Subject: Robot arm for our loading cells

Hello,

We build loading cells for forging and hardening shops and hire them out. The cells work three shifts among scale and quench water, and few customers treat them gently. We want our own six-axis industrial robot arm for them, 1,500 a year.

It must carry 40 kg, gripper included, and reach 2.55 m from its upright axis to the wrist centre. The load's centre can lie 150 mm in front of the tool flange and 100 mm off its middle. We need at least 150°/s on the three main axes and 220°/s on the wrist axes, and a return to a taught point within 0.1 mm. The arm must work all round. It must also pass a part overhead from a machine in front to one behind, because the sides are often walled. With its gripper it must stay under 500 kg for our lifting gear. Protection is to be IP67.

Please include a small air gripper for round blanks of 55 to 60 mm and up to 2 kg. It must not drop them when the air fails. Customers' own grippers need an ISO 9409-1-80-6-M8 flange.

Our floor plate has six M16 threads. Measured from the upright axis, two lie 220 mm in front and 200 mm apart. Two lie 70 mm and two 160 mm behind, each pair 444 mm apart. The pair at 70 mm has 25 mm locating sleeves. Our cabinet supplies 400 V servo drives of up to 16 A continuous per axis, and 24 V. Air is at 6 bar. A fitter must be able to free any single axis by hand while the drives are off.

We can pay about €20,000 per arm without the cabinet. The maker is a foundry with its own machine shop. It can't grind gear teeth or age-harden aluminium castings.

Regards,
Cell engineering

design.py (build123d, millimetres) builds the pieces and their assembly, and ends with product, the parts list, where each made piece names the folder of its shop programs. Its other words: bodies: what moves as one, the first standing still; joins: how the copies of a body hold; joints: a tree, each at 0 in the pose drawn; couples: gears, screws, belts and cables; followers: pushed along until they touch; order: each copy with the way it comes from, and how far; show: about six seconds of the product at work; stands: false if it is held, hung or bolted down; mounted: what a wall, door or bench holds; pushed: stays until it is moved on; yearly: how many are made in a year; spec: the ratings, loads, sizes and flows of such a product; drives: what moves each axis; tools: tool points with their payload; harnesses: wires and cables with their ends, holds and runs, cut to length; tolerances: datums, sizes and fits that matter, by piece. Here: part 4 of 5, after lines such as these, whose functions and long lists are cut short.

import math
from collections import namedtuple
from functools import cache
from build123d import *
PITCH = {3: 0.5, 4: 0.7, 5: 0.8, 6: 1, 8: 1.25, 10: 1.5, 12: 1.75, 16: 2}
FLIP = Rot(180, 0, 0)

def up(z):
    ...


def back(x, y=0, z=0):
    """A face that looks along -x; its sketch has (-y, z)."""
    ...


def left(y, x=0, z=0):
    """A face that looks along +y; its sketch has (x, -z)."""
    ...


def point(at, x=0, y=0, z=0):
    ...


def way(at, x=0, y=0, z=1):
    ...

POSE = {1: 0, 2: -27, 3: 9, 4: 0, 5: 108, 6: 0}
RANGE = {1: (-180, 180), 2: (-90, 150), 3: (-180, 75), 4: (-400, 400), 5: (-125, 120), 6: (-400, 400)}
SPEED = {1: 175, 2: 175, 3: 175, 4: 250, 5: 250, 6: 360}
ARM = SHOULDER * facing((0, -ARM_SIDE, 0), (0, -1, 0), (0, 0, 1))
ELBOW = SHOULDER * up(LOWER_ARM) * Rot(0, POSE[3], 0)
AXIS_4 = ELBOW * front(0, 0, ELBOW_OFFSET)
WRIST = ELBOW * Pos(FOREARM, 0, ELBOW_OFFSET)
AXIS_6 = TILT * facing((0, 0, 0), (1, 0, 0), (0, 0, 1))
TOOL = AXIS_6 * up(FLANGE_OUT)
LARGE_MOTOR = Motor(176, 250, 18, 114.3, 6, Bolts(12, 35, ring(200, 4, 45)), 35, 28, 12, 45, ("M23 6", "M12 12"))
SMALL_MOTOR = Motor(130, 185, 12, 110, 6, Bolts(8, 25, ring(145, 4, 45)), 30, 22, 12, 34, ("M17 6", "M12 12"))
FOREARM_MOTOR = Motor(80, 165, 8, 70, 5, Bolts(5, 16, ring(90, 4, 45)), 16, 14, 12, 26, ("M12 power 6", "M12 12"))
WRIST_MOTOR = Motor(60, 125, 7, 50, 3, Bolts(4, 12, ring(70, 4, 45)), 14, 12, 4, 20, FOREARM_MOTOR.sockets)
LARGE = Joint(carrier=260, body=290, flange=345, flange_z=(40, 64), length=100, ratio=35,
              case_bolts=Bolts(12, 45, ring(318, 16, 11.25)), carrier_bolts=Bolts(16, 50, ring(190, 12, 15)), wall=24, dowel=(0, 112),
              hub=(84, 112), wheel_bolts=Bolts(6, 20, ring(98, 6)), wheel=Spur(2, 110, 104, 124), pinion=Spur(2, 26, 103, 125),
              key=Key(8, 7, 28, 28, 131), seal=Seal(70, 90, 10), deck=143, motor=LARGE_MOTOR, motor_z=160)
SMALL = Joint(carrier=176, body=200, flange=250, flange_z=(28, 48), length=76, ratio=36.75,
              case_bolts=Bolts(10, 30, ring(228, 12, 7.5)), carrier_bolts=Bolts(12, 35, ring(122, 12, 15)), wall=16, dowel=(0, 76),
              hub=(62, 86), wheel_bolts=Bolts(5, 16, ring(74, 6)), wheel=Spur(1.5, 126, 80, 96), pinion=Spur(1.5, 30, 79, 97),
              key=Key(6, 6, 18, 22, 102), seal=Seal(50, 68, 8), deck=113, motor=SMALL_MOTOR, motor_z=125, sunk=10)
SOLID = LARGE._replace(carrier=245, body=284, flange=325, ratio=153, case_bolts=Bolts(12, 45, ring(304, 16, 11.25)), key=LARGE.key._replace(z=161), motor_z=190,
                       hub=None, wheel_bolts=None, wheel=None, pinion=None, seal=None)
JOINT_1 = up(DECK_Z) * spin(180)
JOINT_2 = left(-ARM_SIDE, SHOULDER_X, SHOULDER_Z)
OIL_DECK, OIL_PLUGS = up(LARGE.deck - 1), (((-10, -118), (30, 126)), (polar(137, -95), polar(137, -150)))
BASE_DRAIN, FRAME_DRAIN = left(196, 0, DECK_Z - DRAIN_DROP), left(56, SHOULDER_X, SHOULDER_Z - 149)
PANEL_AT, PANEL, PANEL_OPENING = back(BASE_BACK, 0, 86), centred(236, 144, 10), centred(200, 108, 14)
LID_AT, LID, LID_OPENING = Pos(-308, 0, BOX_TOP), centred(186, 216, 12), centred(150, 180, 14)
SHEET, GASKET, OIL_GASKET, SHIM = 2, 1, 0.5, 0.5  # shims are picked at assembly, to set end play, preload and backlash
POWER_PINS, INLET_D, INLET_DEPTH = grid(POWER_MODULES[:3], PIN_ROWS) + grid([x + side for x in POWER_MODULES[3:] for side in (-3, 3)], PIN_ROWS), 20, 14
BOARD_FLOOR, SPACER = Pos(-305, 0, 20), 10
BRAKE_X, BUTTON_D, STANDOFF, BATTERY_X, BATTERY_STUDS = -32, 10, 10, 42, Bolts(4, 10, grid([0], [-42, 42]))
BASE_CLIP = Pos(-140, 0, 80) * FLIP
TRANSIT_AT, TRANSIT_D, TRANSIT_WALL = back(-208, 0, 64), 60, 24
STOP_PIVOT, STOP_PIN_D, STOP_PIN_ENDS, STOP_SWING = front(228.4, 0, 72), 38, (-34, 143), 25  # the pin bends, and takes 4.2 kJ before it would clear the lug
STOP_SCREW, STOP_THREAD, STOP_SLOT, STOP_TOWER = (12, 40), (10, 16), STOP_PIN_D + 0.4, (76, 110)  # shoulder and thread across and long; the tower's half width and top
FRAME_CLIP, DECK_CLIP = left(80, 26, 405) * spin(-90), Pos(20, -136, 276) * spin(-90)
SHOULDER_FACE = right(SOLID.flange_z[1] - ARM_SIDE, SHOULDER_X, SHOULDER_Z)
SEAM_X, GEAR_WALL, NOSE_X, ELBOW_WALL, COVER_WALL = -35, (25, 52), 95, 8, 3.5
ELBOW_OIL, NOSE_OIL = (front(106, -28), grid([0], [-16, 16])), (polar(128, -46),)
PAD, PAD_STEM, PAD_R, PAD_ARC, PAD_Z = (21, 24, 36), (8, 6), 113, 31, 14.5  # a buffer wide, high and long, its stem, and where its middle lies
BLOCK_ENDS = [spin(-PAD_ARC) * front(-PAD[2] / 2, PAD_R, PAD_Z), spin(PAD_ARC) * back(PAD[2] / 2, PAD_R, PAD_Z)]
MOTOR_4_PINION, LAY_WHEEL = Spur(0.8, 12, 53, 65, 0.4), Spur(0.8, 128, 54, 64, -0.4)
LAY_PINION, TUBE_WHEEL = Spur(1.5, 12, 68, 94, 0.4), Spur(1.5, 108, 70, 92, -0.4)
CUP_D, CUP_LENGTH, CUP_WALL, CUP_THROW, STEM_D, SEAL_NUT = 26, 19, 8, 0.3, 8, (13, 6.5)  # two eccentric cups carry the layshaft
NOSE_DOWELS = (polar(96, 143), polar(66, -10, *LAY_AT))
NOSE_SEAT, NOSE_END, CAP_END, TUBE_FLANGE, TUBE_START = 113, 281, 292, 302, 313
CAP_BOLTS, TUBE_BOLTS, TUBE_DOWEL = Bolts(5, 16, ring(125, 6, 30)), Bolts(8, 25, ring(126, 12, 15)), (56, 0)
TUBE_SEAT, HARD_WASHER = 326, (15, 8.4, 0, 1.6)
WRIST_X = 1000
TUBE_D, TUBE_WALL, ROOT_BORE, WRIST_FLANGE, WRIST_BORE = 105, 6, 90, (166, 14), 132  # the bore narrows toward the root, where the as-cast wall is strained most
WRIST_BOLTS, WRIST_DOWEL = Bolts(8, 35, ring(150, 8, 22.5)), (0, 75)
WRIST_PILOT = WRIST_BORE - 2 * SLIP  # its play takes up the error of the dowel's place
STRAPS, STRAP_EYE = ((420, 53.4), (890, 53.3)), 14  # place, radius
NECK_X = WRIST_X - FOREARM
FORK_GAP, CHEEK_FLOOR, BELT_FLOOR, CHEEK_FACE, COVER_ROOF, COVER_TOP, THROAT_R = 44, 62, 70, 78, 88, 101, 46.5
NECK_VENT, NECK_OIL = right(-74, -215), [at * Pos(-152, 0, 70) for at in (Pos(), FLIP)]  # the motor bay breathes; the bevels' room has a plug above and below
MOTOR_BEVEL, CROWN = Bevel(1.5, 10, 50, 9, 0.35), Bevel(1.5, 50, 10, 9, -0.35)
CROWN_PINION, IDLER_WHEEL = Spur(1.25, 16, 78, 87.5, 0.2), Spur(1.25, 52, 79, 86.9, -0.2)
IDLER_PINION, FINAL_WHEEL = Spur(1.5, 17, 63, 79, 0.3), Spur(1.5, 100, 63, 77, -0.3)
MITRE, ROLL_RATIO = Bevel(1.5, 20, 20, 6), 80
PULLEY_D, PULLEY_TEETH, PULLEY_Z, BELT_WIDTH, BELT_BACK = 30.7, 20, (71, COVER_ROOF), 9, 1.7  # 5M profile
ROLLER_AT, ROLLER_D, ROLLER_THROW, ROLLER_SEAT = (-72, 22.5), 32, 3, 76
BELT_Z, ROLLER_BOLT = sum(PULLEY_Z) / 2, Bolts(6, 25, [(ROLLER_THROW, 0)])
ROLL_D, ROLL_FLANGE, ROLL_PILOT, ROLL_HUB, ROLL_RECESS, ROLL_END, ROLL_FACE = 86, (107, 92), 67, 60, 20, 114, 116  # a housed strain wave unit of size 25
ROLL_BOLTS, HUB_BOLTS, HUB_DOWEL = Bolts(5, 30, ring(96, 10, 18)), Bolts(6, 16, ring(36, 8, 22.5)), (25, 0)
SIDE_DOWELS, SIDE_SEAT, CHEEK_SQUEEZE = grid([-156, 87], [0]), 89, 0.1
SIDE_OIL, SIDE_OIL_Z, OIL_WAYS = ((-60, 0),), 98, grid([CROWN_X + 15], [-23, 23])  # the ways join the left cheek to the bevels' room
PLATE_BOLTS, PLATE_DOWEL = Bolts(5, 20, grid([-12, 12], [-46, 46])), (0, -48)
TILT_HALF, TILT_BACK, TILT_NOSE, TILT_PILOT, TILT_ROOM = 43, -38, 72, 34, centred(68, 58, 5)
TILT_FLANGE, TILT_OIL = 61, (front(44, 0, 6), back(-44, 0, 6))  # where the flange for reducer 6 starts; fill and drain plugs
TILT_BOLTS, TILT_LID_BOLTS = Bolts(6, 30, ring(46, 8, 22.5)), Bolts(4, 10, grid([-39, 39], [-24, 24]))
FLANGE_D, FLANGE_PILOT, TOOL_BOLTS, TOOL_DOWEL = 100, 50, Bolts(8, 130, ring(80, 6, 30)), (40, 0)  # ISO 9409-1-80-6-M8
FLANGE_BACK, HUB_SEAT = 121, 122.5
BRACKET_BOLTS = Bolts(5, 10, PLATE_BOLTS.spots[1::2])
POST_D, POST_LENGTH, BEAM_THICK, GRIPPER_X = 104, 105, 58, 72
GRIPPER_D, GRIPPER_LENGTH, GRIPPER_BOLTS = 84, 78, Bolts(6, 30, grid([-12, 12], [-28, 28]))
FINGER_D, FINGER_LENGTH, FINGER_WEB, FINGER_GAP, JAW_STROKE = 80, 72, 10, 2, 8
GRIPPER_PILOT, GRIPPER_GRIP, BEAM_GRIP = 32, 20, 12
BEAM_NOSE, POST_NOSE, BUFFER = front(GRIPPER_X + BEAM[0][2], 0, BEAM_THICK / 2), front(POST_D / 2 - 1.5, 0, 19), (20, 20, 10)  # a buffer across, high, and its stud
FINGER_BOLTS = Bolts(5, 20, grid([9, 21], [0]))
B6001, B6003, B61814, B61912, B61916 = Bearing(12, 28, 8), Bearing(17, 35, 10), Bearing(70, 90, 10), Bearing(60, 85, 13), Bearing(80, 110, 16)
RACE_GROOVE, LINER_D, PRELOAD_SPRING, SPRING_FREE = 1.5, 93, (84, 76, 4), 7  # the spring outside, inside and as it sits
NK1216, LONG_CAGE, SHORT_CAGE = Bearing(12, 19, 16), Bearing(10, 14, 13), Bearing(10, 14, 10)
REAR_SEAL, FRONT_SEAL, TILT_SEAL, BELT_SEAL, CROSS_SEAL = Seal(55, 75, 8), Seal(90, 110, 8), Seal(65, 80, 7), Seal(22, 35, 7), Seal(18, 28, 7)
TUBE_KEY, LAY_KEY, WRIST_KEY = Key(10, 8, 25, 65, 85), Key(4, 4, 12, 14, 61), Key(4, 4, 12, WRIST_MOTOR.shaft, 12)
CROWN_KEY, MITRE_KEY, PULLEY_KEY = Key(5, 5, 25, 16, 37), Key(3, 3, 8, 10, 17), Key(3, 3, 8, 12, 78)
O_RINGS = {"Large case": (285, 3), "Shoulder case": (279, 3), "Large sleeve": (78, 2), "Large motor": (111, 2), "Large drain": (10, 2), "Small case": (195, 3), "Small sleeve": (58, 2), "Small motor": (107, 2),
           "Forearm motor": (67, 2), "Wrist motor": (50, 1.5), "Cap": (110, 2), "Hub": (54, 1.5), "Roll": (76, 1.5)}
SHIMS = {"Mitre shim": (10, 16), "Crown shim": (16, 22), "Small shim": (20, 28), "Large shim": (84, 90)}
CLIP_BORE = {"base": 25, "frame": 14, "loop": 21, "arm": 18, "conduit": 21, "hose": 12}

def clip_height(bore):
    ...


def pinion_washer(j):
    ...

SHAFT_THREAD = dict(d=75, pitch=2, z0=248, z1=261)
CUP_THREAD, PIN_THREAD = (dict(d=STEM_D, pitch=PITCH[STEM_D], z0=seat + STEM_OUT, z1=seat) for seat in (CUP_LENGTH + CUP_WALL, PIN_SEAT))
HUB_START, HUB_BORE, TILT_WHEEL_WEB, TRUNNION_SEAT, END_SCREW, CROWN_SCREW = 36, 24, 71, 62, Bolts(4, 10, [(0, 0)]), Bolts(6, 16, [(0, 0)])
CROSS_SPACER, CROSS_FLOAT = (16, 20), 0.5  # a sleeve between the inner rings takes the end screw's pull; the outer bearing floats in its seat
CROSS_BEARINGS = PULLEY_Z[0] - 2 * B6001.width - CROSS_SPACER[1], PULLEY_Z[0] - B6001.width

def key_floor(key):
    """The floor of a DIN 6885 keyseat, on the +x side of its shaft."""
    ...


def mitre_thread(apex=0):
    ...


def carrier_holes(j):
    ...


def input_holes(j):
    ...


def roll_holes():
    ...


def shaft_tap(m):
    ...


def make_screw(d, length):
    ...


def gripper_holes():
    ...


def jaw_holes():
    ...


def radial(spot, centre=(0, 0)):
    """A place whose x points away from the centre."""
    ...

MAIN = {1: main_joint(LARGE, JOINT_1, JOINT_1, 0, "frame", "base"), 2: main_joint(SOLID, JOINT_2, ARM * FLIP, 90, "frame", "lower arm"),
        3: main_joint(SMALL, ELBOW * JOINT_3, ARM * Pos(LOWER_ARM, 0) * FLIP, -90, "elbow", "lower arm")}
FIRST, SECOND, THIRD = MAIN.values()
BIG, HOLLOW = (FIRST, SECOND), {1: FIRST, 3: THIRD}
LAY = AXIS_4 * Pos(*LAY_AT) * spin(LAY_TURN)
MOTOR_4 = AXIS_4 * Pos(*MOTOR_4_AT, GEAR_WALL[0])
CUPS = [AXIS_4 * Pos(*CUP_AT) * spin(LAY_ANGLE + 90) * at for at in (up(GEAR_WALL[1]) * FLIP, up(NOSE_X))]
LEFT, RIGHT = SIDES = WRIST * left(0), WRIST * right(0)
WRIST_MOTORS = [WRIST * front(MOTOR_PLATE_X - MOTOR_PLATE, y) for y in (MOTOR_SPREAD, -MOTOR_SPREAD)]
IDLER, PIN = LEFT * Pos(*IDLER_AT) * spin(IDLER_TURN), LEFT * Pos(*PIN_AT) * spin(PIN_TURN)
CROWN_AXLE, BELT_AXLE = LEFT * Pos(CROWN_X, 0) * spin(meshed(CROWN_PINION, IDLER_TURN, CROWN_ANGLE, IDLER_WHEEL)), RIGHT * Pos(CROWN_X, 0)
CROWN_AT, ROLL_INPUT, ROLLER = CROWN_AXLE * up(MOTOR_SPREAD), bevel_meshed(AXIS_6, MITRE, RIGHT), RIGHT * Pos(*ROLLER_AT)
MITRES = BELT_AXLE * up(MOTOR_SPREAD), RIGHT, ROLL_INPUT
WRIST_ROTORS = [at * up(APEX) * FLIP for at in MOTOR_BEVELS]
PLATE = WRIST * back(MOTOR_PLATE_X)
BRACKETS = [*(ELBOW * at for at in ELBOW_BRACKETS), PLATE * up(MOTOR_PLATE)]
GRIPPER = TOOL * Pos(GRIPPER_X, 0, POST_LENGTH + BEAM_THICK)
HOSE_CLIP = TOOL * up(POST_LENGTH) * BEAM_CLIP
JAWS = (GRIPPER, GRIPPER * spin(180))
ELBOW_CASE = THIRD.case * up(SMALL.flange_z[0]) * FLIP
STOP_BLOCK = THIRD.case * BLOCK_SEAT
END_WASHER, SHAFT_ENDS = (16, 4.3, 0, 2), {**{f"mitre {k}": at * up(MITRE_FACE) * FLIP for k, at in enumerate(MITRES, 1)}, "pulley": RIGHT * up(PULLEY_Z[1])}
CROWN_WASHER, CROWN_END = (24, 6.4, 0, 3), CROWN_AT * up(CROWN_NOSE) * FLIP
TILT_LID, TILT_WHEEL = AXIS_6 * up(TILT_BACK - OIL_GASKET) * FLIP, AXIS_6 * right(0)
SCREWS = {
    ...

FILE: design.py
    "motor plate": ("forearm", PLATE_BOLTS._replace(spots=PLATE_BOLTS.spots[::2]), BRACKETS[2]),
    "bracket 3": ("forearm", PLATE_BOLTS._replace(spots=BRACKET_BOLTS.spots), BRACKETS[2] * up(SHEET)),
    "tilt wheel": ("tilt", TILT_BOLTS._replace(length=40), TILT_WHEEL * up(TILT_WHEEL_WEB)),
    "trunnion": ("tilt", TILT_BOLTS, AXIS_6 * left(TRUNNION_SEAT)),
    "tilt lid": ("tilt", TILT_LID_BOLTS, TILT_LID * up(SHEET)),
    **{name: (body, END_SCREW, at * up(END_WASHER[3])) for body, (name, at) in zip(("belt shaft", "cross shaft", "input 6", "cross shaft"), SHAFT_ENDS.items())},
    "crown wheel": ("crown shaft", CROWN_SCREW, CROWN_END * up(CROWN_WASHER[3])),
    "roller": ("forearm", ROLLER_BOLT, ROLLER * up(ROLLER_SEAT)),
    "case 6": ("tilt", ROLL_BOLTS, AXIS_6 * up(ROLL_FLANGE[1])),
    "flange": ("flange", HUB_BOLTS, AXIS_6 * up(HUB_SEAT)),
    "tool": ("flange", TOOL_BOLTS, TOOL * up(POST_LENGTH + BEAM_GRIP)),
    "gripper": ("flange", GRIPPER_BOLTS, GRIPPER * up(-GRIPPER_GRIP) * FLIP),
    **{f"finger {k}": (f"jaw {k}", FINGER_BOLTS, at * up(GRIPPER_LENGTH + 1 + FINGER_WEB)) for k, at in enumerate(JAWS, 1)},
}
# Each locating pin: its kind, the piece that grips it, and its middle. Far from the pilot or round dowel that centres a joint, and in a bought reducer, a diamond pin holds only the turn.
PINS = {
    **{f"carrier {n}": ("Diamond pin 8x20", host, m.carrier * radial(m.size.dowel)) for (n, m), host in zip(MAIN.items(), ("Base", "Lower arm", "Lower arm"))},
    "nose centre": ("Dowel 8x20", "Elbow housing", AXIS_4 * Pos(*NOSE_DOWELS[1], NOSE_X)),
    "nose": ("Diamond pin 8x20", "Elbow housing", AXIS_4 * up(NOSE_X) * radial(*NOSE_DOWELS)),
    "forearm": ("Dowel 6x16", "Hollow shaft", AXIS_4 * Pos(*TUBE_DOWEL, TUBE_START)),
    "wrist": ("Dowel 6x16", "Forearm", AXIS_4 * Pos(*WRIST_DOWEL, WRIST_X)),
    "motor plate": ("Dowel 6x16", "Wrist fork", PLATE * Pos(*PLATE_DOWEL)),
    **{f"cover {k} centre": ("Dowel 6x16", "Wrist fork", side * Pos(*SIDE_DOWELS[0], CHEEK_FACE)) for k, side in enumerate(SIDES, 1)},
    **{f"cover {k}": ("Diamond pin 6x16", "Wrist fork", side * up(CHEEK_FACE) * radial(*SIDE_DOWELS[::-1])) for k, side in enumerate(SIDES, 1)},
    "flange": ("Diamond pin 6x16", "Tool flange", AXIS_6 * up(ROLL_FACE) * radial(HUB_DOWEL) * FLIP),
    "tool": ("Dowel 8x20", "Tool flange", TOOL * Pos(*TOOL_DOWEL)),
}
OIL_PLACES = [*(("frame", m.case * OIL_DECK * Pos(*spot)) for m, spots in zip(BIG, OIL_PLUGS) for spot in spots), *(("elbow", ELBOW * ELBOW_OIL[0] * Pos(*spot)) for spot in ELBOW_OIL[1]),
              ("elbow", AXIS_4 * Pos(*NOSE_OIL[0], NOSE_SEAT)), ("forearm", LEFT * Pos(*SIDE_OIL[0], SIDE_OIL_Z)), ("frame", FRAME_DRAIN),
              *(("forearm", WRIST * at) for at in NECK_OIL), *(("tilt", AXIS_6 * at) for at in TILT_OIL)]
HARD_WASHERS = [(group, SCREWS[group][2] * Pos(*spot, -HARD_WASHER[3])) for group in ("nose", "forearm", "wrist") for spot in SCREWS[group][1].spots]
SMALL_BEARINGS = [*(at * up(COVER_ROOF) for at in (CROWN_AXLE, BELT_AXLE)), *(RIGHT * up(z) for z in CROSS_BEARINGS)]
INNER_BEARINGS = [at * up(CHEEK_FLOOR - B6003.width) for at in (CROWN_AXLE, BELT_AXLE)]
TILT_BEARINGS = [side * up(CHEEK_FLOOR - B61814.width) for side in SIDES]


def sleeve_seal(m):
    return m.case * up(m.size.deck - 11 + m.size.seal.width) * FLIP


def all_screws(d, length):
    return copies(make_screw(d, length), [at * Pos(*spot) for _, bolts, at in SCREWS.values() if bolts[:2] == (d, length) for spot in bolts.spots])


def screws(group):
    """The copies of one group of screws."""
    bolts = SCREWS[group][1]
    before = sum(len(b.spots) for _, b, _ in list(SCREWS.values())[:list(SCREWS).index(group)] if b[:2] == bolts[:2])
    return [f"Screw M{bolts.d}x{bolts.length}-{before + k + 1}" for k in range(len(bolts.spots))]


def pins_of(kind):
    return {name: at for name, (piece, _, at) in PINS.items() if piece == kind}


def locating_pin(name):
    """The copy of one locating pin."""
    kind = PINS[name][0]
    return f"{kind}-{list(pins_of(kind)).index(name) + 1}"


def copies(piece, places):
    return [at * piece for at in places]


# ---------------------------------------------------------------- Parts list
ORANGE, STEEL, DARK = "#f2600f paint", "steel", "#2b2b2e paint"
MOTOR_PARTS = ("case", "stator", "brake", "resolver", "rotor")


def made(material, finish, *names):
    return {name: {"folder": name.lower().replace(" ", "_"), "material": material, "finish": finish} for name in names}


def bought(what, material, finish, grams, threads=(), **more):
    return {"bought": what, "material": material, "finish": finish, "grams": grams, **({"threads": list(threads)} if threads else {}), **more}


def thread(male, d, pitch, z0, z1, at=Pos()):
    return {"male": male, "d": d, "pitch": pitch, "from": point(at, z=z0), "to": point(at, z=z1)}


def threads_of(features):
    return [thread(False, f.d, PITCH[f.d], 0, -f.depth, f.at * Pos(*spot)) for f in features for spot in f.spots]


def bought_motor(name, rating, *grams, holes=()):
    what = f"AC servo motor 400 V {rating}, IP67, with shaft seal, 24 V brake, resolver and thermistor"
    materials = ("aluminium", "electrical steel", "steel", "electrical steel", "steel")
    return {f"{name} motor {part}": bought(what, material, finish, g, threads_of(holes) if part == "rotor" else ())
            for part, material, finish, g in zip(MOTOR_PARTS, materials, (DARK, "copper", "blackened steel", "copper", STEEL), grams)}


def bought_reducer(name, j, size, rated, *grams):
    what = f"{'hollow' if j.seal else 'solid'} cycloidal reducer size {size}, {j.flange} mm, {j.ratio}:1, {rated} Nm and {2.5 * rated:.0f} Nm peak, with main bearings and output seal"
    return {f"{name} reducer {part}": bought(what, "steel", ORANGE if part == "case" else "blackened steel", g, threads_of(holes))
            for part, holes, g in zip(("case", "carrier", "input"), ([], carrier_holes(j), input_holes(j) if j.wheel else []), grams)}


def bought_bearing(name, kind, b, grams):
    return {f"{name} {side} ring": bought(f"{kind} {b.bore}x{b.outside}x{b.width}", "bearing steel 100Cr6", STEEL, round(share * grams)) for side, share in (("inner", 0.35), ("outer", 0.65))}


PIECES = {
    **made("ductile iron", ORANGE, "Base", "Frame", "Lower arm", "Tilt housing"),
    **made("aluminium A356", ORANGE, "Elbow housing", "Nose", "Forearm", "Wrist fork", "Wrist cover", "Belt cover"),
    **made("ABS", "#f2600f plastic", "Elbow cover"),
    **made("steel DC01", ORANGE, "Bottom plate", "Base lid", "Shoulder cap", "Elbow cap", "Tilt lid", "Button guard"),
    **made("steel DC01", "zinc steel", "Connector plate", "Harness bracket", "Wrist bracket", "Hose bracket"),
    **made("rubber NBR", "black rubber", "Connector gasket", "Lid gasket", "Shoulder gasket", "Elbow gasket"),
    **made("rubber NBR", "black rubber", "Cheek gasket", "Plate gasket", "Tilt gasket"),
    **made("case-hardening steel 16MnCr5", STEEL, "Large centre wheel", "Large pinion", "Small centre wheel", "Small pinion", "Layshaft", "Lay wheel", "Tube wheel",
           "Crown shaft", "Idler wheel", "Idler shaft", "Idler pin", "Tilt wheel"),  # the flanks stay as hobbed, since no machine here grinds teeth
    **made("alloy steel 42CrMo4", STEEL, "Large sleeve", "Small sleeve", "Bearing liner", "Trunnion", "Belt shaft", "Cross shaft", "Tool flange"),
    **made("alloy steel 42CrMo4", "zinc steel", "Stop pin", "Stop block", "Eccentric cup"),
    **made("alloy steel 42CrMo4", ORANGE, "Hollow shaft"),
    **made("aluminium 6061-T6", ORANGE, "Bearing cap"),
    **made("aluminium 6061-T6", "aluminium", "Motor plate"),
    **made("aluminium 6061-T6", "#38393d paint", "Gripper post", "Gripper beam", "Finger"),
    **made("FR4", "green plastic", "Measuring board", "Brake board"),
    **bought_motor("Large", "7.2 kW 16 A, 23 Nm at 3000 rpm, to 4600 rpm", 3600, 9000, 2400, 200, 3800, holes=shaft_tap(LARGE_MOTOR)),
    **bought_motor("Small", "3 kW 7 A, 9.5 Nm at 3000 rpm, to 4800 rpm", 2400, 3900, 1300, 150, 2250, holes=shaft_tap(SMALL_MOTOR)),
    **bought_motor("Forearm", "0.75 kW 3 A, 2.4 Nm at 3000 rpm, to 5000 rpm, pinion shaft", 850, 1250, 480, 70, 750),
    **bought_motor("Wrist", "0.6 kW 2.5 A, 1.6 Nm at 3600 rpm, to 6000 rpm", 440, 530, 210, 30, 380),
    **bought_reducer("Large", LARGE, "200C", 1960, 16500, 29500, 1000),
    **bought_reducer("Shoulder", SOLID, "320E", 3136, 14300, 30000, 450),
    **bought_reducer("Small", SMALL, "120C", 1176, 7500, 11000, 500),
    **{f"Roll reducer {part}": bought(f"strain wave reducer size 25, {ROLL_FLANGE[0]} mm, {ROLL_RATIO}:1, 82 Nm and 178 Nm peak, with crossed roller bearing, input shaft and seals", "steel", finish, g, threads_of(holes))
       for part, finish, g, holes in (("case", ORANGE, 1250, []), ("output", STEEL, 550, roll_holes()), ("input", STEEL, 250, [mitre_thread()]))},
    **{name: bought("ground bevel gear set, module 1.5, 10 and 50 teeth, keyed", "case-hardening steel 16MnCr5", STEEL, g) for name, g in (("Bevel pinion", 45), ("Crown wheel", 220))},
    **{name: bought(f"ground mitre gear, module {MITRE.module}, 20 teeth, keyed{hub}", "case-hardening steel 16MnCr5", STEEL, g) for name, hub, g in (("Mitre gear", "", 28), ("Motor mitre gear", ", long hub", 120))},
    "Pulley": bought(f"steel toothed pulley {PULLEY_TEETH}-5M-{BELT_WIDTH} with one flange, keyed", "steel C45", "blackened steel", 55),
    "Belt": bought(f"high-torque toothed belt 350-5M-{BELT_WIDTH}", "rubber NBR", "black rubber", 12),
    **{name: bought(f"eccentric belt tension roller {ROLLER_D}x11 on sealed balls", "steel", STEEL, g) for name, g in (("Roller hub", 48), ("Roller", 36))},
    **bought_bearing("Front bearing", "deep-groove ball bearing 61916 C4", B61916, 380),  # it holds the forearm both ways; its tight seats take up most of the clearance
    **bought_bearing("Thin bearing", "deep-groove ball bearing 61912 C3", B61912, 200),
    **bought_bearing("Tilt bearing", "ball bearing 61814", B61814, 140),
    **bought_bearing("Sealed tilt bearing", "sealed ball bearing 61814-2RS, greased for life,", B61814, 140),
    **bought_bearing("Inner bearing", "ball bearing 6003", B6003, 39),
    **bought_bearing("Small bearing", "sealed ball bearing 6001-2RS", B6001, 22),
    "Preload spring": bought("nested wave spring {1}x{0}, 1300 N at {2} mm, {3} mm free".format(*PRELOAD_SPRING, SPRING_FREE), "spring steel", "blackened steel", 22),
    "Needle bearing": bought("needle roller bearing NK12/16", "bearing steel 100Cr6", STEEL, 16),
    **{name: bought(f"needle cage K{b.bore}x{b.outside}x{b.width}", "bearing steel 100Cr6", STEEL, b.width / 3) for name, b in (("Long needle cage", LONG_CAGE), ("Short needle cage", SHORT_CAGE))},
    "Thrust washer": bought("bronze thrust washer 10x20x1", "phosphor bronze", "bronze", 2),
    **{name: bought(f"shim ring DIN 988 {bore}x{outside}x{SHIM}", "steel", STEEL, round((outside ** 2 - bore ** 2) / 325, 1)) for name, (bore, outside) in SHIMS.items()},
    "Sealing cap": bought(f"rubber-coated end cap {HUB_BORE}x7", "rubber NBR", "black rubber", 5),
    "Sealing nut": bought("sealing nut M8 with a polyamide ring", "steel", "zinc steel", 5, [thread(False, STEM_D, PITCH[STEM_D], 0, SEAL_NUT[1])]),
    "Nose O-ring": bought("O-ring NBR 206x1.5", "rubber NBR", "black rubber", 1.4),
    "Cable transit": bought(f"split cable transit for a {TRANSIT_D} mm hole, with a gel core that closes between the wires", "rubber EPDM", "black rubber", 90),
    **{name: bought("shaft end washer {1}x{0}x{3}".format(*sizes), "steel", "blackened steel", g) for name, sizes, g in (
        ("End washer", END_WASHER, 3), ("Crown washer", CROWN_WASHER, 10), ("Large pinion washer", pinion_washer(LARGE), 20), ("Small pinion washer", pinion_washer(SMALL), 13))},
    "Spacer sleeve": bought("ground inner ring IR 12x{}x{}".format(*CROSS_SPACER), "bearing steel 100Cr6", STEEL, 14),
    "Vent": bought("membrane vent M10, IP67", "PA6", "black plastic", 2, [thread(True, 10, PITCH[10], 0, -8)]),
    "Hard washer": bought("hardened washer ISO 7092 8.4x15x1.6, 300 HV", "steel", "blackened steel", 1.5),
    **{name: bought(f"shaft seal FKM {s.shaft}x{s.outside}x{s.width}", "rubber FKM", "black rubber", s.outside // 3) for name, s in (
        ("Large sleeve seal", LARGE.seal), ("Small sleeve seal", SMALL.seal), ("Front seal", FRONT_SEAL), ("Rear seal", REAR_SEAL), ("Tilt seal", TILT_SEAL), ("Belt shaft seal", BELT_SEAL), ("Cross shaft seal", CROSS_SEAL))},
    **{f"{name} O-ring": bought(f"O-ring NBR {bore}x{cord}", "rubber NBR", "black rubber", round(bore * cord ** 2 / 330, 1)) for name, (bore, cord) in O_RINGS.items()},
    **{name: bought(f"parallel key DIN 6885 A {k.width}x{k.height}x{k.length}", "steel C45", STEEL, round(k.width * k.height * k.length / 135, 1)) for name, k in (
        ("Large motor key", LARGE.key), ("Small motor key", SMALL.key), ("Tube key", TUBE_KEY), ("Key 4x4", LAY_KEY), ("Key 3x3", MITRE_KEY), ("Crown key", CROWN_KEY))},
    "Locknut": bought("self-locking shaft nut KM15 M75x2", "steel", "blackened steel", 290, [thread(False, 75, 2, -13, 0)]),
    "Stop pin screw": bought("shoulder screw ISO 7379 12x40 M10", "steel", "blackened steel", 60, [thread(True, STOP_THREAD[0], PITCH[STOP_THREAD[0]], -STOP_SCREW[1], -STOP_SCREW[1] - STOP_THREAD[1])]),
    "Oil plug": bought("oil plug M10 with sealing collar", "steel", "zinc steel", 8, [thread(True, 10, PITCH[10], 0, -8)]),
    "Drain plug": bought("socket pipe plug M10, coated with thread sealant", "steel", "zinc steel", 4, [thread(True, 10, PITCH[10], -3, -11)]),
    "Shoulder damper": bought("polyurethane buffer cap 56x32 with a steel floor", "TPU", "black rubber", 85),
    "Elbow damper": bought("polyurethane buffer block {}x{}x{}, 55 Shore D, with push-in stem".format(*PAD), "TPU", "black rubber", 22),
    "Beam buffer": bought("polyurethane buffer 20x20 with M6 stud", "TPU", "black rubber", 14, [thread(True, 6, PITCH[6], 0, -BUFFER[2])]),
    **{name: bought(f"rubber-lined P-clip {CLIP_BORE[size]} mm", "steel", "black rubber", 16) for name, size in (
        ("Base clip", "base"), ("Frame clip", "frame"), ("Loop clip", "loop"), ("Arm clip", "arm"), ("Conduit clip", "conduit"), ("Hose clip", "hose"))},
    **{f"{name} hose strap": bought(f"polyurethane hose strap with eye, 100 mm, stretched to {round(2 * r)}", "TPU", "black rubber", 12) for name, (_, r) in zip(("Rear", "Front"), STRAPS)},
    "Power socket": bought("heavy-duty bulkhead socket size 24B with its gasket and modular insert, 500 V, 12 crimp contacts of 40 A and 24 of 16 A", "aluminium", "grey paint", 380),
    "Link socket": bought("M17 panel socket, 8 poles, M20 thread", "brass", "chrome", 60, [thread(True, INLET_D, 1.5, 0, -INLET_DEPTH)]),
    "User socket": bought("M12 panel socket, 4 poles, M20 thread", "brass", "chrome", 45, [thread(True, INLET_D, 1.5, 0, -INLET_DEPTH)]),
    "Air inlet": bought("bulkhead push-in fitting for 8 mm hose, M20 thread", "brass", "chrome", 45, [thread(True, INLET_D, 1.5, 0, -INLET_DEPTH)]),
    "Inlet nut": bought("lock nut M20x1.5", "brass", "chrome", 6, [thread(False, INLET_D, 1.5, 0, 4)]),
    "Standoff": bought(f"blind self-clinching standoff M3x{STANDOFF}", "steel", "zinc steel", 0.6, [thread(False, 3, PITCH[3], STANDOFF, 2)]),
    "Battery stud": {"bought": "STUD M4x10"}, "Earth stud": {"bought": "STUD M5x15"},
    "Spacer": bought(f"hex spacer M3x{SPACER}, male and female", "brass", "brass", 2, [thread(True, 3, PITCH[3], 0, -6), thread(False, 3, PITCH[3], 2, SPACER)]),
    "Button boot": bought("sealing boot for a push button, 10 mm hole", "silicone", "black rubber", 1),
    "Battery": bought("lithium battery pack 3.6 V, two LS14500, with lead and plug", "ABS", "blue plastic", 70),
    "Valve": bought("5/2 solenoid valve 24 V 1 W with push-in fittings", "aluminium", DARK, 260),
    **{name: bought("parallel gripper 84 mm with two air cylinders, closing springs and a piloted check valve with hand vent on its ports, 8 mm a jaw, 400 N at 6 bar, 150 N by the springs alone", material, finish, grams, threads_of(holes)) for name, material, finish, grams, holes in (
        ("Gripper body", "aluminium", "#55565a paint", 1060, gripper_holes()), ("Gripper jaw", "steel", "blackened steel", 120, jaw_holes()))},
    "Nut M4": {"bought": "ISO4032 M4"}, "Nut M6": {"bought": "ISO4032 M6"}, "Earth nut": {"bought": "ISO4032 M5"}, "Cover washer": {"bought": "ISO7089 M6"},
    "Dowel 12x40": bought("hardened dowel pin ISO 8734 12x40", "bearing steel 100Cr6", STEEL, 35), "Dowel 8x20": {"bought": "ISO2338 8x20"}, "Dowel 6x16": {"bought": "ISO2338 6x16"},

    **{f"Diamond pin {size}": bought(f"hardened and ground diamond locating pin {size}, shank r6, head f7", "bearing steel 100Cr6", STEEL, g) for size, g in (("8x20", 7), ("6x16", 3))},
    **{f"Screw M{b.d}x{b.length}": {"bought": f"ISO4762 M{b.d}x{b.length}"} for _, b, _ in SCREWS.values()},
}
for name, sizes in (("Hollow shaft", SHAFT_THREAD), ("Eccentric cup", CUP_THREAD), ("Idler pin", PIN_THREAD)):
    PIECES[name]["threads"] = [thread(True, **sizes)]
# The wrist's round dowel goes in beside a close pilot, so both its holes are held in position to the joint face and that pilot.
TOLERANCES = {name: {"datums": [point(face, WRIST_DOWEL[1]), point(face, pilot / 2, 0, way_out * 2.5)], "features": [{"at": point(face, *WRIST_DOWEL, -4), "position": 0.04}]}
              for name, face, pilot, way_out in (("Forearm", up(WRIST_X), WRIST_PILOT, 1), ("Wrist fork", back(NECK_X), WRIST_BORE, -1))}


# ---------------------------------------------------------------- What moves as one, and what is pressed together
def named(piece, *numbers):
    return [f"{piece}-{n}" for n in numbers]


def firsts(*pieces):
    return [f"{piece}-1" for piece in pieces]


def of_joint(n, *parts):
    """Copies that belong to axis n; axes 1 and 2, and 5 and 6, have like motors."""
    size, k = {1: ("Large", 1), 2: ("Large", 2), 3: ("Small", 1), 4: ("Forearm", 1), 5: ("Wrist", 1), 6: ("Wrist", 2)}[n]
    return [f"Shoulder {part}-1" if n == 2 and not part.startswith("motor") else f"{size} {part}-{k}" for part in parts]


def motor(n, parts=MOTOR_PARTS):
    return of_joint(n, *(f"motor {part}" for part in parts))


def on_motor_shaft(n):
    return of_joint(n, "pinion", "pinion washer") if n in HOLLOW else of_joint(n, "reducer input")


def rings(bearing, *numbers):
    return named(f"{bearing} inner ring", *numbers) + named(f"{bearing} outer ring", *numbers)


# Each bearing: its name, its number, the shaft and the housing that grip it; a floating outer ring has none.
SEATED = [("Front bearing", 1, "Hollow shaft-1", "Nose-1"), ("Thin bearing", 1, "Hollow shaft-1"),
          ("Tilt bearing", 1, "Tilt wheel-1", "Wrist fork-1"), ("Sealed tilt bearing", 1, "Trunnion-1", "Wrist fork-1"),
          ("Inner bearing", 1, "Crown shaft-1", "Wrist fork-1"), ("Inner bearing", 2, "Belt shaft-1", "Wrist fork-1"),
          ("Small bearing", 1, "Crown shaft-1", "Wrist cover-1"), ("Small bearing", 2, "Belt shaft-1", "Belt cover-1"), ("Small bearing", 3, "Cross shaft-1", "Trunnion-1"), ("Small bearing", 4, "Cross shaft-1")]
PRESSED = [*(pair for name, k, *seats in SEATED for pair in zip(rings(name, k), seats)),
           *zip((of_joint(n, "sleeve seal")[0] for n in HOLLOW), firsts("Frame", "Elbow housing")),
           *(firsts(*pair) for pair in (("Lay wheel", "Layshaft"), ("Tube wheel", "Hollow shaft"), ("Front seal", "Bearing cap"), ("Rear seal", "Elbow housing"), ("Idler wheel", "Idler shaft"),
                                        ("Crown wheel", "Crown shaft"), ("Bearing liner", "Elbow housing"), ("Cross shaft seal", "Trunnion"),
                                        ("Belt shaft seal", "Wrist fork"), ("Sealing cap", "Tilt wheel"), ("Earth stud", "Connector plate"), ("Cable transit", "Base"))),
           *zip(firsts("Bevel pinion", "Motor mitre gear"), named("Wrist motor rotor", 1, 2)), *zip(named("Mitre gear", 1, 2, 3), firsts("Belt shaft", "Cross shaft", "Roll reducer input")),
           *((seal, "Wrist fork-1") for seal in named("Tilt seal", 1, 2)), *zip(named("Needle bearing", 1, 2), named("Eccentric cup", 1, 2)),
           *((guest, "Base lid-1") for guest in named("Standoff", *range(1, 7)) + named("Battery stud", 1, 2)),
           *((guest, "Stop block-1") for guest in named("Dowel 12x40", 1, 2) + named("Elbow damper", 1, 2)),
           *((locating_pin(name), f"{host}-1") for name, (_, host, _) in PINS.items())]
STILL = MOTOR_PARTS[:-1]
ON_CASE, ON_CARRIER = ("reducer case", "case O-ring", "motor O-ring"), ("reducer carrier", "sleeve", "sleeve O-ring")
BODIES = {
    "base": [*firsts("Base", "Base lid", "Connector plate"), *of_joint(1, *ON_CARRIER)],
    "stop pin": ["Stop pin-1"],
    "frame": ["Frame-1", *of_joint(1, *ON_CASE), *of_joint(2, *ON_CASE), *motor(1, STILL), *motor(2, STILL), *named("Shoulder damper", 1, 2), "Frame clip-1", "Loop clip-1"],
    "lower arm": [*firsts("Lower arm", "Shoulder gasket", "Shoulder cap", "Elbow gasket", "Elbow cap"), *of_joint(2, "reducer carrier"), *of_joint(3, *ON_CARRIER),
                  *named("Arm clip", 1, 2), "Loop clip-2", "Conduit clip-1"],
    "elbow": [*firsts("Elbow housing", "Elbow cover", "Nose", "Bearing cap", "Forearm motor O-ring", "Valve", "Stop block", "Nose O-ring", "Cap O-ring"), *of_joint(3, *ON_CASE), *motor(3, STILL), *motor(4, STILL),
              *firsts("Hose bracket", "Preload spring", "Thin bearing outer ring"), "Conduit clip-2", "Hose clip-2", *named("Nut M6", 1, 2),
              *named("Harness bracket", 1, 2), *named("Cover washer", *range(1, 7)), *named("Eccentric cup", 1, 2), *named("Sealing nut", 1, 2)],
    "forearm": [*firsts("Forearm", "Hollow shaft", "Locknut", "Tube key", "Rear hose strap", "Front hose strap", "Wrist fork", "Motor plate", "Wrist cover", "Belt cover", "Wrist bracket", "Plate gasket",
                        "Idler pin", "Thrust washer", "Belt", "Roller hub", "Vent"), *motor(5, STILL), *motor(6, STILL), "Sealing nut-3",
                *(copy for piece in ("Cheek gasket", "Small shim", "Large shim", "Wrist motor O-ring") for copy in named(piece, 1, 2))],
    "tilt": firsts("Tilt housing", "Tilt wheel", "Trunnion", "Tilt lid", "Tilt gasket", "Roll reducer case", "Roll O-ring") + named("Hub O-ring", 1, 2) + ["Small bearing outer ring-4"],
    "flange": firsts("Tool flange", "Roll reducer output", "Gripper post", "Gripper beam", "Gripper body", "Hose clip") + named("Beam buffer", 1, 2),
    **{f"jaw {k}": [f"Gripper jaw-{k}", f"Finger-{k}"] for k in (1, 2)},
    **{f"input {n}": of_joint(n, "reducer input", "centre wheel") for n in HOLLOW},
    **{f"rotor {n}": motor(n, ("rotor", "key")) + on_motor_shaft(n) for n in MAIN},
    "rotor 4": motor(4, ["rotor"]),
    **{f"rotor {k + 4}": [f"Wrist motor rotor-{k}", f"Key 4x4-{k}"] for k in (1, 2)},
    "layshaft": ["Layshaft-1", "Key 4x4-3"],
    "crown shaft": firsts("Crown shaft", "Crown key", "Crown shim", "Crown washer"),
    "idler": firsts("Idler shaft", "Long needle cage", "Short needle cage"),
    "belt shaft": [*firsts("Belt shaft", "Mitre shim", "End washer", "Pulley"), *named("Key 3x3", 1, 4)],
    "roller": ["Roller-1"],
    "cross shaft": ["Cross shaft-1", "Mitre shim-2", "Pulley-2", "Spacer sleeve-1", *named("End washer", 2, 4), *named("Key 3x3", 2, 5)],
    "input 6": ["Roll reducer input-1", "Mitre shim-3", "End washer-3", "Key 3x3-3"],
}
for guest, host in PRESSED:
    next(members for members in BODIES.values() if host in members).append(guest)
for group, (body, *_) in SCREWS.items():
    BODIES[body] += screws(group)
for number, (body, _) in enumerate(OIL_PLACES, 1):
    BODIES[body] += named("Oil plug", number)
for number, (group, _) in enumerate(HARD_WASHERS, 1):
    BODIES[SCREWS[group][0]] += named("Hard washer", number)


# ---------------------------------------------------------------- Joints and gearing
def hinge(name, on, moves, at, **more):
    return {"name": name, "type": "hinge", "on": on, "moves": moves, "at": point(at), "axis": way(at), **more}


def shaft(body, on, at):
    return hinge(body, on, body, at)


def geared(follows, drive, ratio, *between, **more):
    return {"follows": follows, "drive": drive, "ratio": ratio, "between": list(between), **more}


LINKS = ("base", "frame", "lower arm", "elbow", "forearm", "tilt", "flange")
JOINTS = [*(hinge(f"axis {n}", LINKS[n - 1], LINKS[n], at, range=[end - POSE[n] for end in RANGE[n]])
            for n, at in zip(POSE, (JOINT_1, JOINT_2, THIRD.case, AXIS_4 * up(NOSE_END), LEFT, AXIS_6 * up(ROLL_END)))),
          hinge("stop pin", "base", "stop pin", STOP_PIVOT, range=[-STOP_SWING, STOP_SWING]),
          *(shaft(f"input {n}", m.case_body, m.case * up(m.size.length)) for n, m in HOLLOW.items()),
          *(shaft(f"rotor {n}", m.case_body, m.motor * FLIP) for n, m in MAIN.items()),
          shaft("layshaft", "elbow", LAY * up(NOSE_X)), shaft("rotor 4", "elbow", MOTOR_4),
          *(shaft(body, "forearm", at * up(CHEEK_FLOOR)) for body, at in (("idler", IDLER), ("crown shaft", CROWN_AXLE), ("belt shaft", BELT_AXLE), ("roller", ROLLER))),
          *(shaft(f"rotor {n}", "forearm", at) for n, at in enumerate(WRIST_MOTORS, 5)),
          shaft("cross shaft", "tilt", RIGHT * up(TRUNNION_SEAT)), shaft("input 6", "tilt", AXIS_6 * up(TILT_NOSE)),
          *({"name": f"jaw {k}", "type": "slide", "on": "flange", "moves": f"jaw {k}", "at": point(at, z=GRIPPER_LENGTH), "axis": way(at, 1, 0, 0), "range": [0, JAW_STROKE]}
            for k, at in enumerate(JAWS, 1))]
# A turn of axis 5 turns the input of reducer 6 once, and so the flange by 1/80 of it; the controller turns motor 6 along.
COUPLES = [*(geared(f"input {n}", f"axis {n}", -m.size.ratio, *of_joint(n, "reducer input", "reducer carrier"), unit=True) for n, m in HOLLOW.items()),
           geared("rotor 2", "axis 2", SOLID.ratio, *of_joint(2, "reducer input", "reducer carrier"), unit=True),
           *(geared(f"rotor {n}", f"input {n}", -m.size.wheel.teeth / m.size.pinion.teeth, *of_joint(n, "pinion", "centre wheel")) for n, m in HOLLOW.items()),
           geared("layshaft", "axis 4", -TUBE_WHEEL.teeth / LAY_PINION.teeth, "Layshaft-1", "Tube wheel-1"),
           geared("rotor 4", "layshaft", -LAY_WHEEL.teeth / MOTOR_4_PINION.teeth, "Forearm motor rotor-1", "Lay wheel-1"),
           geared("idler", "axis 5", -FINAL_WHEEL.teeth / IDLER_PINION.teeth, "Idler shaft-1", "Tilt wheel-1"),
           geared("crown shaft", "idler", -IDLER_WHEEL.teeth / CROWN_PINION.teeth, "Crown shaft-1", "Idler wheel-1"),
           geared("rotor 5", "crown shaft", CROWN.teeth / MOTOR_BEVEL.teeth, "Bevel pinion-1", "Crown wheel-1"),
           geared("input 6", "axis 6", -ROLL_RATIO, "Roll reducer input-1", "Roll reducer output-1", unit=True),
           geared("cross shaft", "input 6", -1, "Mitre gear-2", "Mitre gear-3"),
           {"follows": "belt shaft", "drive": "cross shaft", "between": named("Pulley", 1, 2), "belt": "Belt-1"},
           {"follows": "roller", "drive": "belt shaft", "between": firsts("Roller", "Pulley"), "belt": "Belt-1", "crossed": True},
           geared("rotor 6", "belt shaft", 1, "Motor mitre gear-1", "Mitre gear-1")]
TORQUES = {1: (1960, 4900), 2: (2900, 7000), 3: (1170, 2900), 4: (200, 400), 5: (135, 270), 6: (80, 160)}  # rated and peak: the motor's after losses, or the reducer's if that is less
DRIVES = [*({"joint": f"axis {n}", "by": motor(n, ("stator", "rotor")), "rated": rated, "peak": peak, "speed": SPEED[n], "brake": True, **({"with": "axis 5"} if n == 6 else {})}
            for n, (rated, peak) in TORQUES.items()),
          *({"joint": f"jaw {k}", "by": ["Gripper body-1", f"Gripper jaw-{k}"], "rated": 200, "peak": 200, "speed": 80} for k in (1, 2))]


# ---------------------------------------------------------------- Order of assembly
def put(names, at=None, travel=0):
    """A step; the copies come from +z of the place, or from -z if the travel is negative."""
    names = [names] if isinstance(names, str) else names
    return {"put": names, "from": way(at, z=math.copysign(1, travel)), "travel": abs(travel)} if at else {"put": names}


def led_in(name, *moves):
    """A step along several moves, each a place and (x, y, z) in it, from the copy's seat outward."""
    return {"put": [name] if isinstance(name, str) else name, "path": [way(*move) for move in moves]}


def screwed(group, travel=0):
    _, bolts, at = SCREWS[group]
    return put(screws(group), at, travel or bolts.length + 20)


def screwed_on_washers(group, travel):
    washers = [f"Hard washer-{k}" for k, (name, _) in enumerate(HARD_WASHERS, 1) if name == group]
    return [put(copy, SCREWS[group][2], travel) for pair in zip(washers, screws(group)) for copy in pair]


def pressed_on(name, number, at, travel):
    return put(rings(name, number), at, travel)


def keyed(name, at, key):
    return put(name, at * key_floor(key), 50)


def stretched_on(name):
    return {"put": [name], "in_place": "opened"}


def plugged(*numbers):
    return [put(f"Oil plug-{k}", OIL_PLACES[k - 1][1], 30) for k in numbers]


def aside(name, *steps):
    return {"group": name, "steps": list(steps)}


def reducer_steps(n):
    m = MAIN[n]
    case, carrier, hub, seal, case_ring, sleeve_ring, sleeve, wheel = of_joint(n, "reducer case", "reducer carrier", "reducer input", "sleeve seal", "case O-ring", "sleeve O-ring", "sleeve", "centre wheel")
    bolted = [put(f"@reducer {n}", m.case, -200), screwed(f"case {n}", 100)]
    if n not in HOLLOW:
        return [aside(f"reducer {n}", put([case, carrier]), stretched_on(case_ring)), *bolted]
    return [put(seal, m.case, -200),
            aside(f"reducer {n}", put([case, carrier, hub]), stretched_on(case_ring), put(wheel, m.case, 40), screwed(f"wheel {n}"),
                  put(sleeve_ring, m.case, -20), put(sleeve, m.case, -170), screwed(f"sleeve {n}"), *[put("Large drain O-ring-1", m.case, -20)] * (m is FIRST)), *bolted]


def motor_steps(n):
    m = MAIN[n]
    key, o_ring = of_joint(n, "motor key", "motor O-ring")
    return [aside(f"motor {n}", put(motor(n)), stretched_on(o_ring), put(key, m.pinion * key_floor(m.size.key), 150), *(put(copy, m.motor, 70) for copy in on_motor_shaft(n)), screwed(f"pinion {n}")),
            put(f"@motor {n}", m.motor, -400), screwed(f"motor {n}", 400)]


def cup_steps(k):
    return [aside(f"cup {k}", put(f"Eccentric cup-{k}"), put(f"Needle bearing-{k}", CUPS[k - 1], -30)), put(f"@cup {k}", CUPS[k - 1], -100), put(f"Sealing nut-{k}", CUPS[k - 1], 200)]


def mitre_steps(k):
    return [put(f"Mitre shim-{k}", MITRES[k - 1], -20), keyed(f"Key 3x3-{k}", MITRES[k - 1], MITRE_KEY), put(f"Mitre gear-{k}", MITRES[k - 1], -20),
            put(f"End washer-{k}", MITRES[k - 1], -20), screwed(f"mitre {k}")]


def cover_steps(k, cover):
    side = SIDES[k - 1]
    return [put([locating_pin(f"cover {k} centre"), locating_pin(f"cover {k}")], side, 40), put(f"Cheek gasket-{k}", side, 40),
            aside(f"cover {k}", put(cover), put(f"Small shim-{k}", side, -40), pressed_on("Small bearing", k, side, -40)), put(f"@cover {k}", side, 60), screwed(f"cover {k}")]


def wrist_motor_steps(k, gear):
    return [put(f"Wrist motor O-ring-{k}", PLATE, 150), aside(f"motor {k + 4}", put(motor(k + 4)), keyed(f"Key 4x4-{k}", WRIST_ROTORS[k - 1], WRIST_KEY), put(gear, PLATE, -30)),
            put(f"@motor {k + 4}", PLATE, 220), screwed(f"motor {k + 4}", 160)]


FRAME_STEPS = [put("Frame-1"), *reducer_steps(1), *reducer_steps(2), put(named("Oil plug", 1, 2), JOINT_1, 40), put(named("Oil plug", 3, 4, 9), JOINT_2, 150),
               put(named("Shoulder damper", 1, 2), SHOULDER_FACE, 80), screwed("dampers")]
ARM_STEPS = [put("Lower arm-1"), put([locating_pin("carrier 2"), locating_pin("carrier 3")], ARM, -60)]
# The clips are closed round the laid harness and then screwed down, as is its earth lug.
CLIP_STEPS = [put("Base clip-1", BASE_CLIP, 100), screwed("base clip", 100), put("Frame clip-1", FRAME_CLIP, 40), screwed("frame clip", 40),
              *(led_in(clip, (ARM, 0, 0, -30), (ARM, 0, -12, 0), (ARM, 0, 0, -100)) for clip in named("Arm clip", 1, 2)), screwed("arm clip 1", 160), screwed("arm clip 2", 160), screwed("arm earth", 160),
              put("Loop clip-1", DECK_CLIP, 30), screwed("deck clip"), put(["Loop clip-2", "Conduit clip-1"], ARM, 40), screwed("loop clip"), screwed("conduit clip"),
              put(["Conduit clip-2", "Hose clip-2"], ARM, 40), screwed("elbow conduit clip"), screwed("elbow hose clip"), put(named("Nut M6", 1, 2), ARM, -20)]
ELBOW_STEPS = [put("Elbow housing-1"), *reducer_steps(3),
               aside("stop block", put("Stop block-1"), put(named("Dowel 12x40", 1, 2), STOP_BLOCK, -30), *(put(f"Elbow damper-{k}", STOP_BLOCK * at, 20) for k, at in enumerate(BLOCK_ENDS, 1))),
               put("@stop block", ELBOW_CASE, 60), screwed("stop block"), put(named("Oil plug", 5, 6), AXIS_4, 40),
               put("Preload spring-1", AXIS_4, 120), put("Bearing liner-1", AXIS_4, 120), pressed_on("Thin bearing", 1, AXIS_4, 120), *cup_steps(1), put([locating_pin("nose centre"), locating_pin("nose")], AXIS_4, 60)]
LAYSHAFT_STEPS = [put("Layshaft-1"), keyed("Key 4x4-3", LAY, LAY_KEY), put("Lay wheel-1", AXIS_4, -50)]
# Bearing and nut go onto the bare shaft. Nose and fork are warmed to 80 C, so that they slide over the outer rings without force.
# A tube backs the rear bearing's inner ring while the shaft is pressed through it; the rear seal follows.
FOREARM_STEPS = [put("Hollow shaft-1"), aside("cap", put("Bearing cap-1"), put("Front seal-1", AXIS_4, 30)), put("@cap", AXIS_4, -300), pressed_on("Front bearing", 1, AXIS_4, -280), put("Locknut-1", AXIS_4, -280),
                 aside("nose", put("Nose-1"), *cup_steps(2), put("Nose O-ring-1", AXIS_4, -20), put("Cap O-ring-1", AXIS_4, 20), put("Oil plug-7", AXIS_4, 200)),
                 put("@nose", AXIS_4, -300), screwed("bearing cap", 60), led_in("Tube key-1", (AXIS_4, 8, 0, 0), (AXIS_4, 0, 0, -100)), put("Tube wheel-1", AXIS_4, -100),
                 put(locating_pin("forearm"), AXIS_4, 30), put("Forearm-1", AXIS_4, 40), *screwed_on_washers("forearm", 120), put(locating_pin("wrist"), AXIS_4, 30)]
TILT_STEPS = [put("Tilt housing-1"), *(put(f"Hub O-ring-{k}", at, 20) for k, at in enumerate(SIDES, 1)), put("Roll O-ring-1", AXIS_6, 20),
              aside("reducer 6", put(firsts("Roll reducer case", "Roll reducer output", "Roll reducer input")), *mitre_steps(3)), put("@reducer 6", AXIS_6, 90), screwed("case 6"),
              aside("tool flange", put("Tool flange-1"), put(locating_pin("flange"), AXIS_6, -30), put(locating_pin("tool"), AXIS_6, 30)), put("@tool flange", AXIS_6, 30), screwed("flange"), *plugged(12, 13)]
# The crown wheel is laid in warm through the neck, on an anvil that stands in the other cheek's bore; its keyed shaft is pressed in, and the end screw is driven through that bore.
CROWN_STEPS = [led_in("Crown wheel-1", (LEFT, 0, 0, -20), (WRIST, -220, 0, 0)),
               aside("crown shaft", put("Crown shaft-1"), pressed_on("Inner bearing", 1, LEFT, -50), put("Crown shim-1", LEFT, -40), keyed("Crown key-1", CROWN_AXLE, CROWN_KEY)),
               put("@crown shaft", LEFT, 60), put("Crown washer-1", RIGHT, 140), screwed("crown wheel", 150)]
BELT_SHAFT_STEPS = [put("Belt shaft-1"), pressed_on("Inner bearing", 2, RIGHT, -40), *mitre_steps(1), keyed("Key 3x3-4", BELT_AXLE, PULLEY_KEY)]
TRUNNION_STEPS = [put("Trunnion-1"), pressed_on("Sealed tilt bearing", 1, RIGHT, -50), pressed_on("Small bearing", 3, RIGHT, -30), put("Cross shaft seal-1", RIGHT, -20),
                  aside("cross shaft", put("Cross shaft-1"), *mitre_steps(2)), put("@cross shaft", RIGHT, -80), put("Spacer sleeve-1", RIGHT, 60), pressed_on("Small bearing", 4, RIGHT, 40),
                  keyed("Key 3x3-5", RIGHT, PULLEY_KEY)]
IDLER_STEPS = [put("Idler shaft-1"), put("Idler wheel-1", LEFT, 30), put("Long needle cage-1", LEFT, 40), put("Short needle cage-1", LEFT, 30),
               put("Idler pin-1", LEFT, 50), put("Thrust washer-1", LEFT, -20)]
WRIST_STEPS = [put("Wrist fork-1"), *(put(f"{piece}-{k}", side, 60) for k, side in enumerate(SIDES, 1) for piece in ("Tilt seal", "Large shim")), *CROWN_STEPS,
               aside("belt shaft", *BELT_SHAFT_STEPS), put("@belt shaft", RIGHT, 60), put("Belt shaft seal-1", RIGHT, 50), aside("tilt", *TILT_STEPS), put("@tilt", AXIS_6, 200),
               aside("trunnion", *TRUNNION_STEPS), put("@trunnion", RIGHT, 100), screwed("trunnion", 70),
               aside("tilt wheel", put("Tilt wheel-1"), pressed_on("Tilt bearing", 1, LEFT, -40), put("Sealing cap-1", LEFT, 30)), put("@tilt wheel", LEFT, 80), screwed("tilt wheel", 80),
               aside("idler", *IDLER_STEPS), put("@idler", LEFT, 60), *cover_steps(1, "Wrist cover-1"), put(["Sealing nut-3", "Oil plug-8"], LEFT, 30),
               *(put(copy, RIGHT, 40) for copy in ("Pulley-1", "Belt-1", "Pulley-2", "End washer-4")), screwed("pulley"), put(firsts("Roller hub", "Roller"), RIGHT, 40), screwed("roller"),
               *cover_steps(2, "Belt cover-1"), put("Vent-1", RIGHT, 30), *plugged(10, 11), put("Tilt gasket-1", TILT_LID, 100), put("Tilt lid-1", TILT_LID, 100), screwed("tilt lid", 100),
               put(locating_pin("motor plate"), PLATE, 120), put("Plate gasket-1", PLATE, 120),
               aside("wrist motors", put("Motor plate-1"), *wrist_motor_steps(1, "Bevel pinion-1"), *wrist_motor_steps(2, "Motor mitre gear-1")),
               put("@wrist motors", PLATE, 170), screwed("motor plate", 180), put("Wrist bracket-1", PLATE, 160), screwed("bracket 3", 320)]
LID_STEPS = [put("Base lid-1"), put(named("Standoff", *range(1, 7)) + named("Battery stud", 1, 2), LID_AT, 20), put(named("Button boot", *range(1, 7)), LID_AT, 20), put("Brake board-1", LID_AT, -30), screwed("brake board"),
             put("Battery-1", LID_AT, -40), put(named("Nut M4", 5, 6), LID_AT, -40)]
# The lid's front edge is slid in under the frame's stop lug, and its rear is then lowered.
LID_SWUNG_IN = {**led_in("@lid", (LID_AT, -240, 0, 80)), "turn": {"at": point(LID_AT, max(x + r for x, _, r in LID), z=GASKET), "axis": [0, 1, 0], "angle": 20}}
PANEL_STEPS = [put("Connector plate-1"), put("Earth stud-1", PANEL_AT, 30), put(firsts("Power socket", "Link socket", "User socket", "Air inlet"), PANEL_AT, 30), put(named("Inlet nut", 1, 2, 3), PANEL_AT, -30),
               screwed("power socket", 50), put(named("Nut M4", 1, 2, 3, 4), PANEL_AT, -30), put("Earth nut-1", PANEL_AT, -30), put("Earth nut-2", PANEL_AT, -30)]
GRIPPER_STEPS = [put(["Gripper body-1", *named("Gripper jaw", 1, 2)]), put(named("Finger", 1, 2), TOOL, 20), screwed("finger 1", 100), screwed("finger 2", 100)]
ORDER = [put("Base-1"), put("Cable transit-1", TRANSIT_AT, 250), put(named("Spacer", 1, 2, 3, 4), LID_AT, 200), put("Measuring board-1", LID_AT, 200), screwed("measuring board", 200),
         put("Drain plug-1", BASE_DRAIN, 30), put("Stop pin-1", STOP_PIVOT, 80), put("Stop pin screw-1", STOP_PIVOT, 80), put(locating_pin("carrier 1"), JOINT_1, 100),
         aside("frame", *FRAME_STEPS), put("@frame", JOINT_1, 150), screwed("carrier 1", 200), *motor_steps(1), *motor_steps(2),
         aside("lower arm", *ARM_STEPS), put("@lower arm", ARM, 250), screwed("carrier 2", 200), put("Shoulder gasket-1", ARM, 40), put("Shoulder cap-1", ARM, 40), screwed("shoulder cap"),
         aside("elbow", *ELBOW_STEPS), put("@elbow", ARM, -150), screwed("carrier 3", 200),
         put("Harness bracket-2", AXIS_4, -300), screwed("bracket 2", 300), *motor_steps(3),
         aside("layshaft", *LAYSHAFT_STEPS), put("@layshaft", AXIS_4, 100), aside("forearm", *FOREARM_STEPS), put("@forearm", AXIS_4, 150), *screwed_on_washers("nose", 220),
         put("Rear seal-1", AXIS_4, -250), put("Harness bracket-1", AXIS_4, -300), screwed("bracket 1", 300),
         aside("motor 4", put(motor(4)), stretched_on("Forearm motor O-ring-1")), put("@motor 4", AXIS_4, -300), screwed("motor 4", 300),
         put("Hose bracket-1", AXIS_4, 60), screwed("hose bracket"), put("Valve-1", AXIS_4, 60), screwed("valve"), *CLIP_STEPS,
         aside("wrist", *WRIST_STEPS), put("@wrist", AXIS_4, 200), *screwed_on_washers("wrist", 55),
         put("Connector gasket-1", PANEL_AT, 30), aside("connector plate", *PANEL_STEPS), put("@connector plate", PANEL_AT, 40), screwed("panel"),
         put("Lid gasket-1", LID_AT, 20), aside("lid", *LID_STEPS), LID_SWUNG_IN, screwed("lid", 20),
         put("Button guard-1", LID_AT, 20), screwed("guard"), put("Bottom plate-1", FLIP, 30), screwed("hatch"),
         put("Elbow gasket-1", ARM, 60), put("Elbow cap-1", ARM, 60), screwed("elbow cap"), put("Elbow cover-1", AXIS_4, -250), put(named("Cover washer", *range(1, 7)), AXIS_4, -280), screwed("elbow cover", 280),
         put("Gripper post-1", TOOL, 30), put("Gripper beam-1", TOOL, 30), screwed("tool", 200),
         aside("gripper", *GRIPPER_STEPS), put("@gripper", TOOL, 30), screwed("gripper", 100), put("Hose clip-1", HOSE_CLIP, 30), screwed("hose clip"),
         put(named("Beam buffer", 1, 2), TOOL * BEAM_NOSE, 20), stretched_on("Rear hose strap-1"), stretched_on("Front hose strap-1")]


# ---------------------------------------------------------------- Wiring and air
def socket(on, by, at, **more):
    return {"on": on, "by": by, "at": point(at), "out": way(at), "row": way(at, 1, 0, 0), **more}


def passage(at, **held):
    """A place that the bundle passes along its x."""
    return {**held, "at": point(at), "along": way(at, 1, 0, 0)}


def clipped(clip, at, size):
    return passage(at * up(clip_height(CLIP_BORE[size])), by=clip, after=clip)


def via(at, *points):
    return [point(at, *p) for p in points]


def covered(cover, *run):
    return {"via": list(run), "cover": cover}


def motor_pin(n, net):
    return f"motor {n}.{PLUG_PINS[MOTORS[n][1].sockets[0]].index(net) + 1}"


WORLD, ALONG_Z = Pos(), Rot(0, -90, 0)
MOTORS = dict(enumerate([*((m.motor, m.size.motor) for m in MAIN.values()), (MOTOR_4, FOREARM_MOTOR), *((at, WRIST_MOTOR) for at in WRIST_MOTORS)], 1))
# The power plugs' contacts from pin 1 on. The earth contact, which leads and is bonded to the shell, is the third of an M23 and the last of the others
PLUG_PINS = {"M23 6": ("U", "V", "PE", "BRAKE", "0V", "W"), **dict.fromkeys(("M17 6", "M12 power 6"), ("U", "V", "W", "BRAKE", "0V", "PE"))}
PHASE_WIRE = {1: "4 mm2 flex PTFE", 2: "4 mm2 flex PTFE", 3: "1.5 mm2 flex PTFE", 4: "AWG20 flex", 5: "AWG20 flex", 6: "AWG20 flex"}
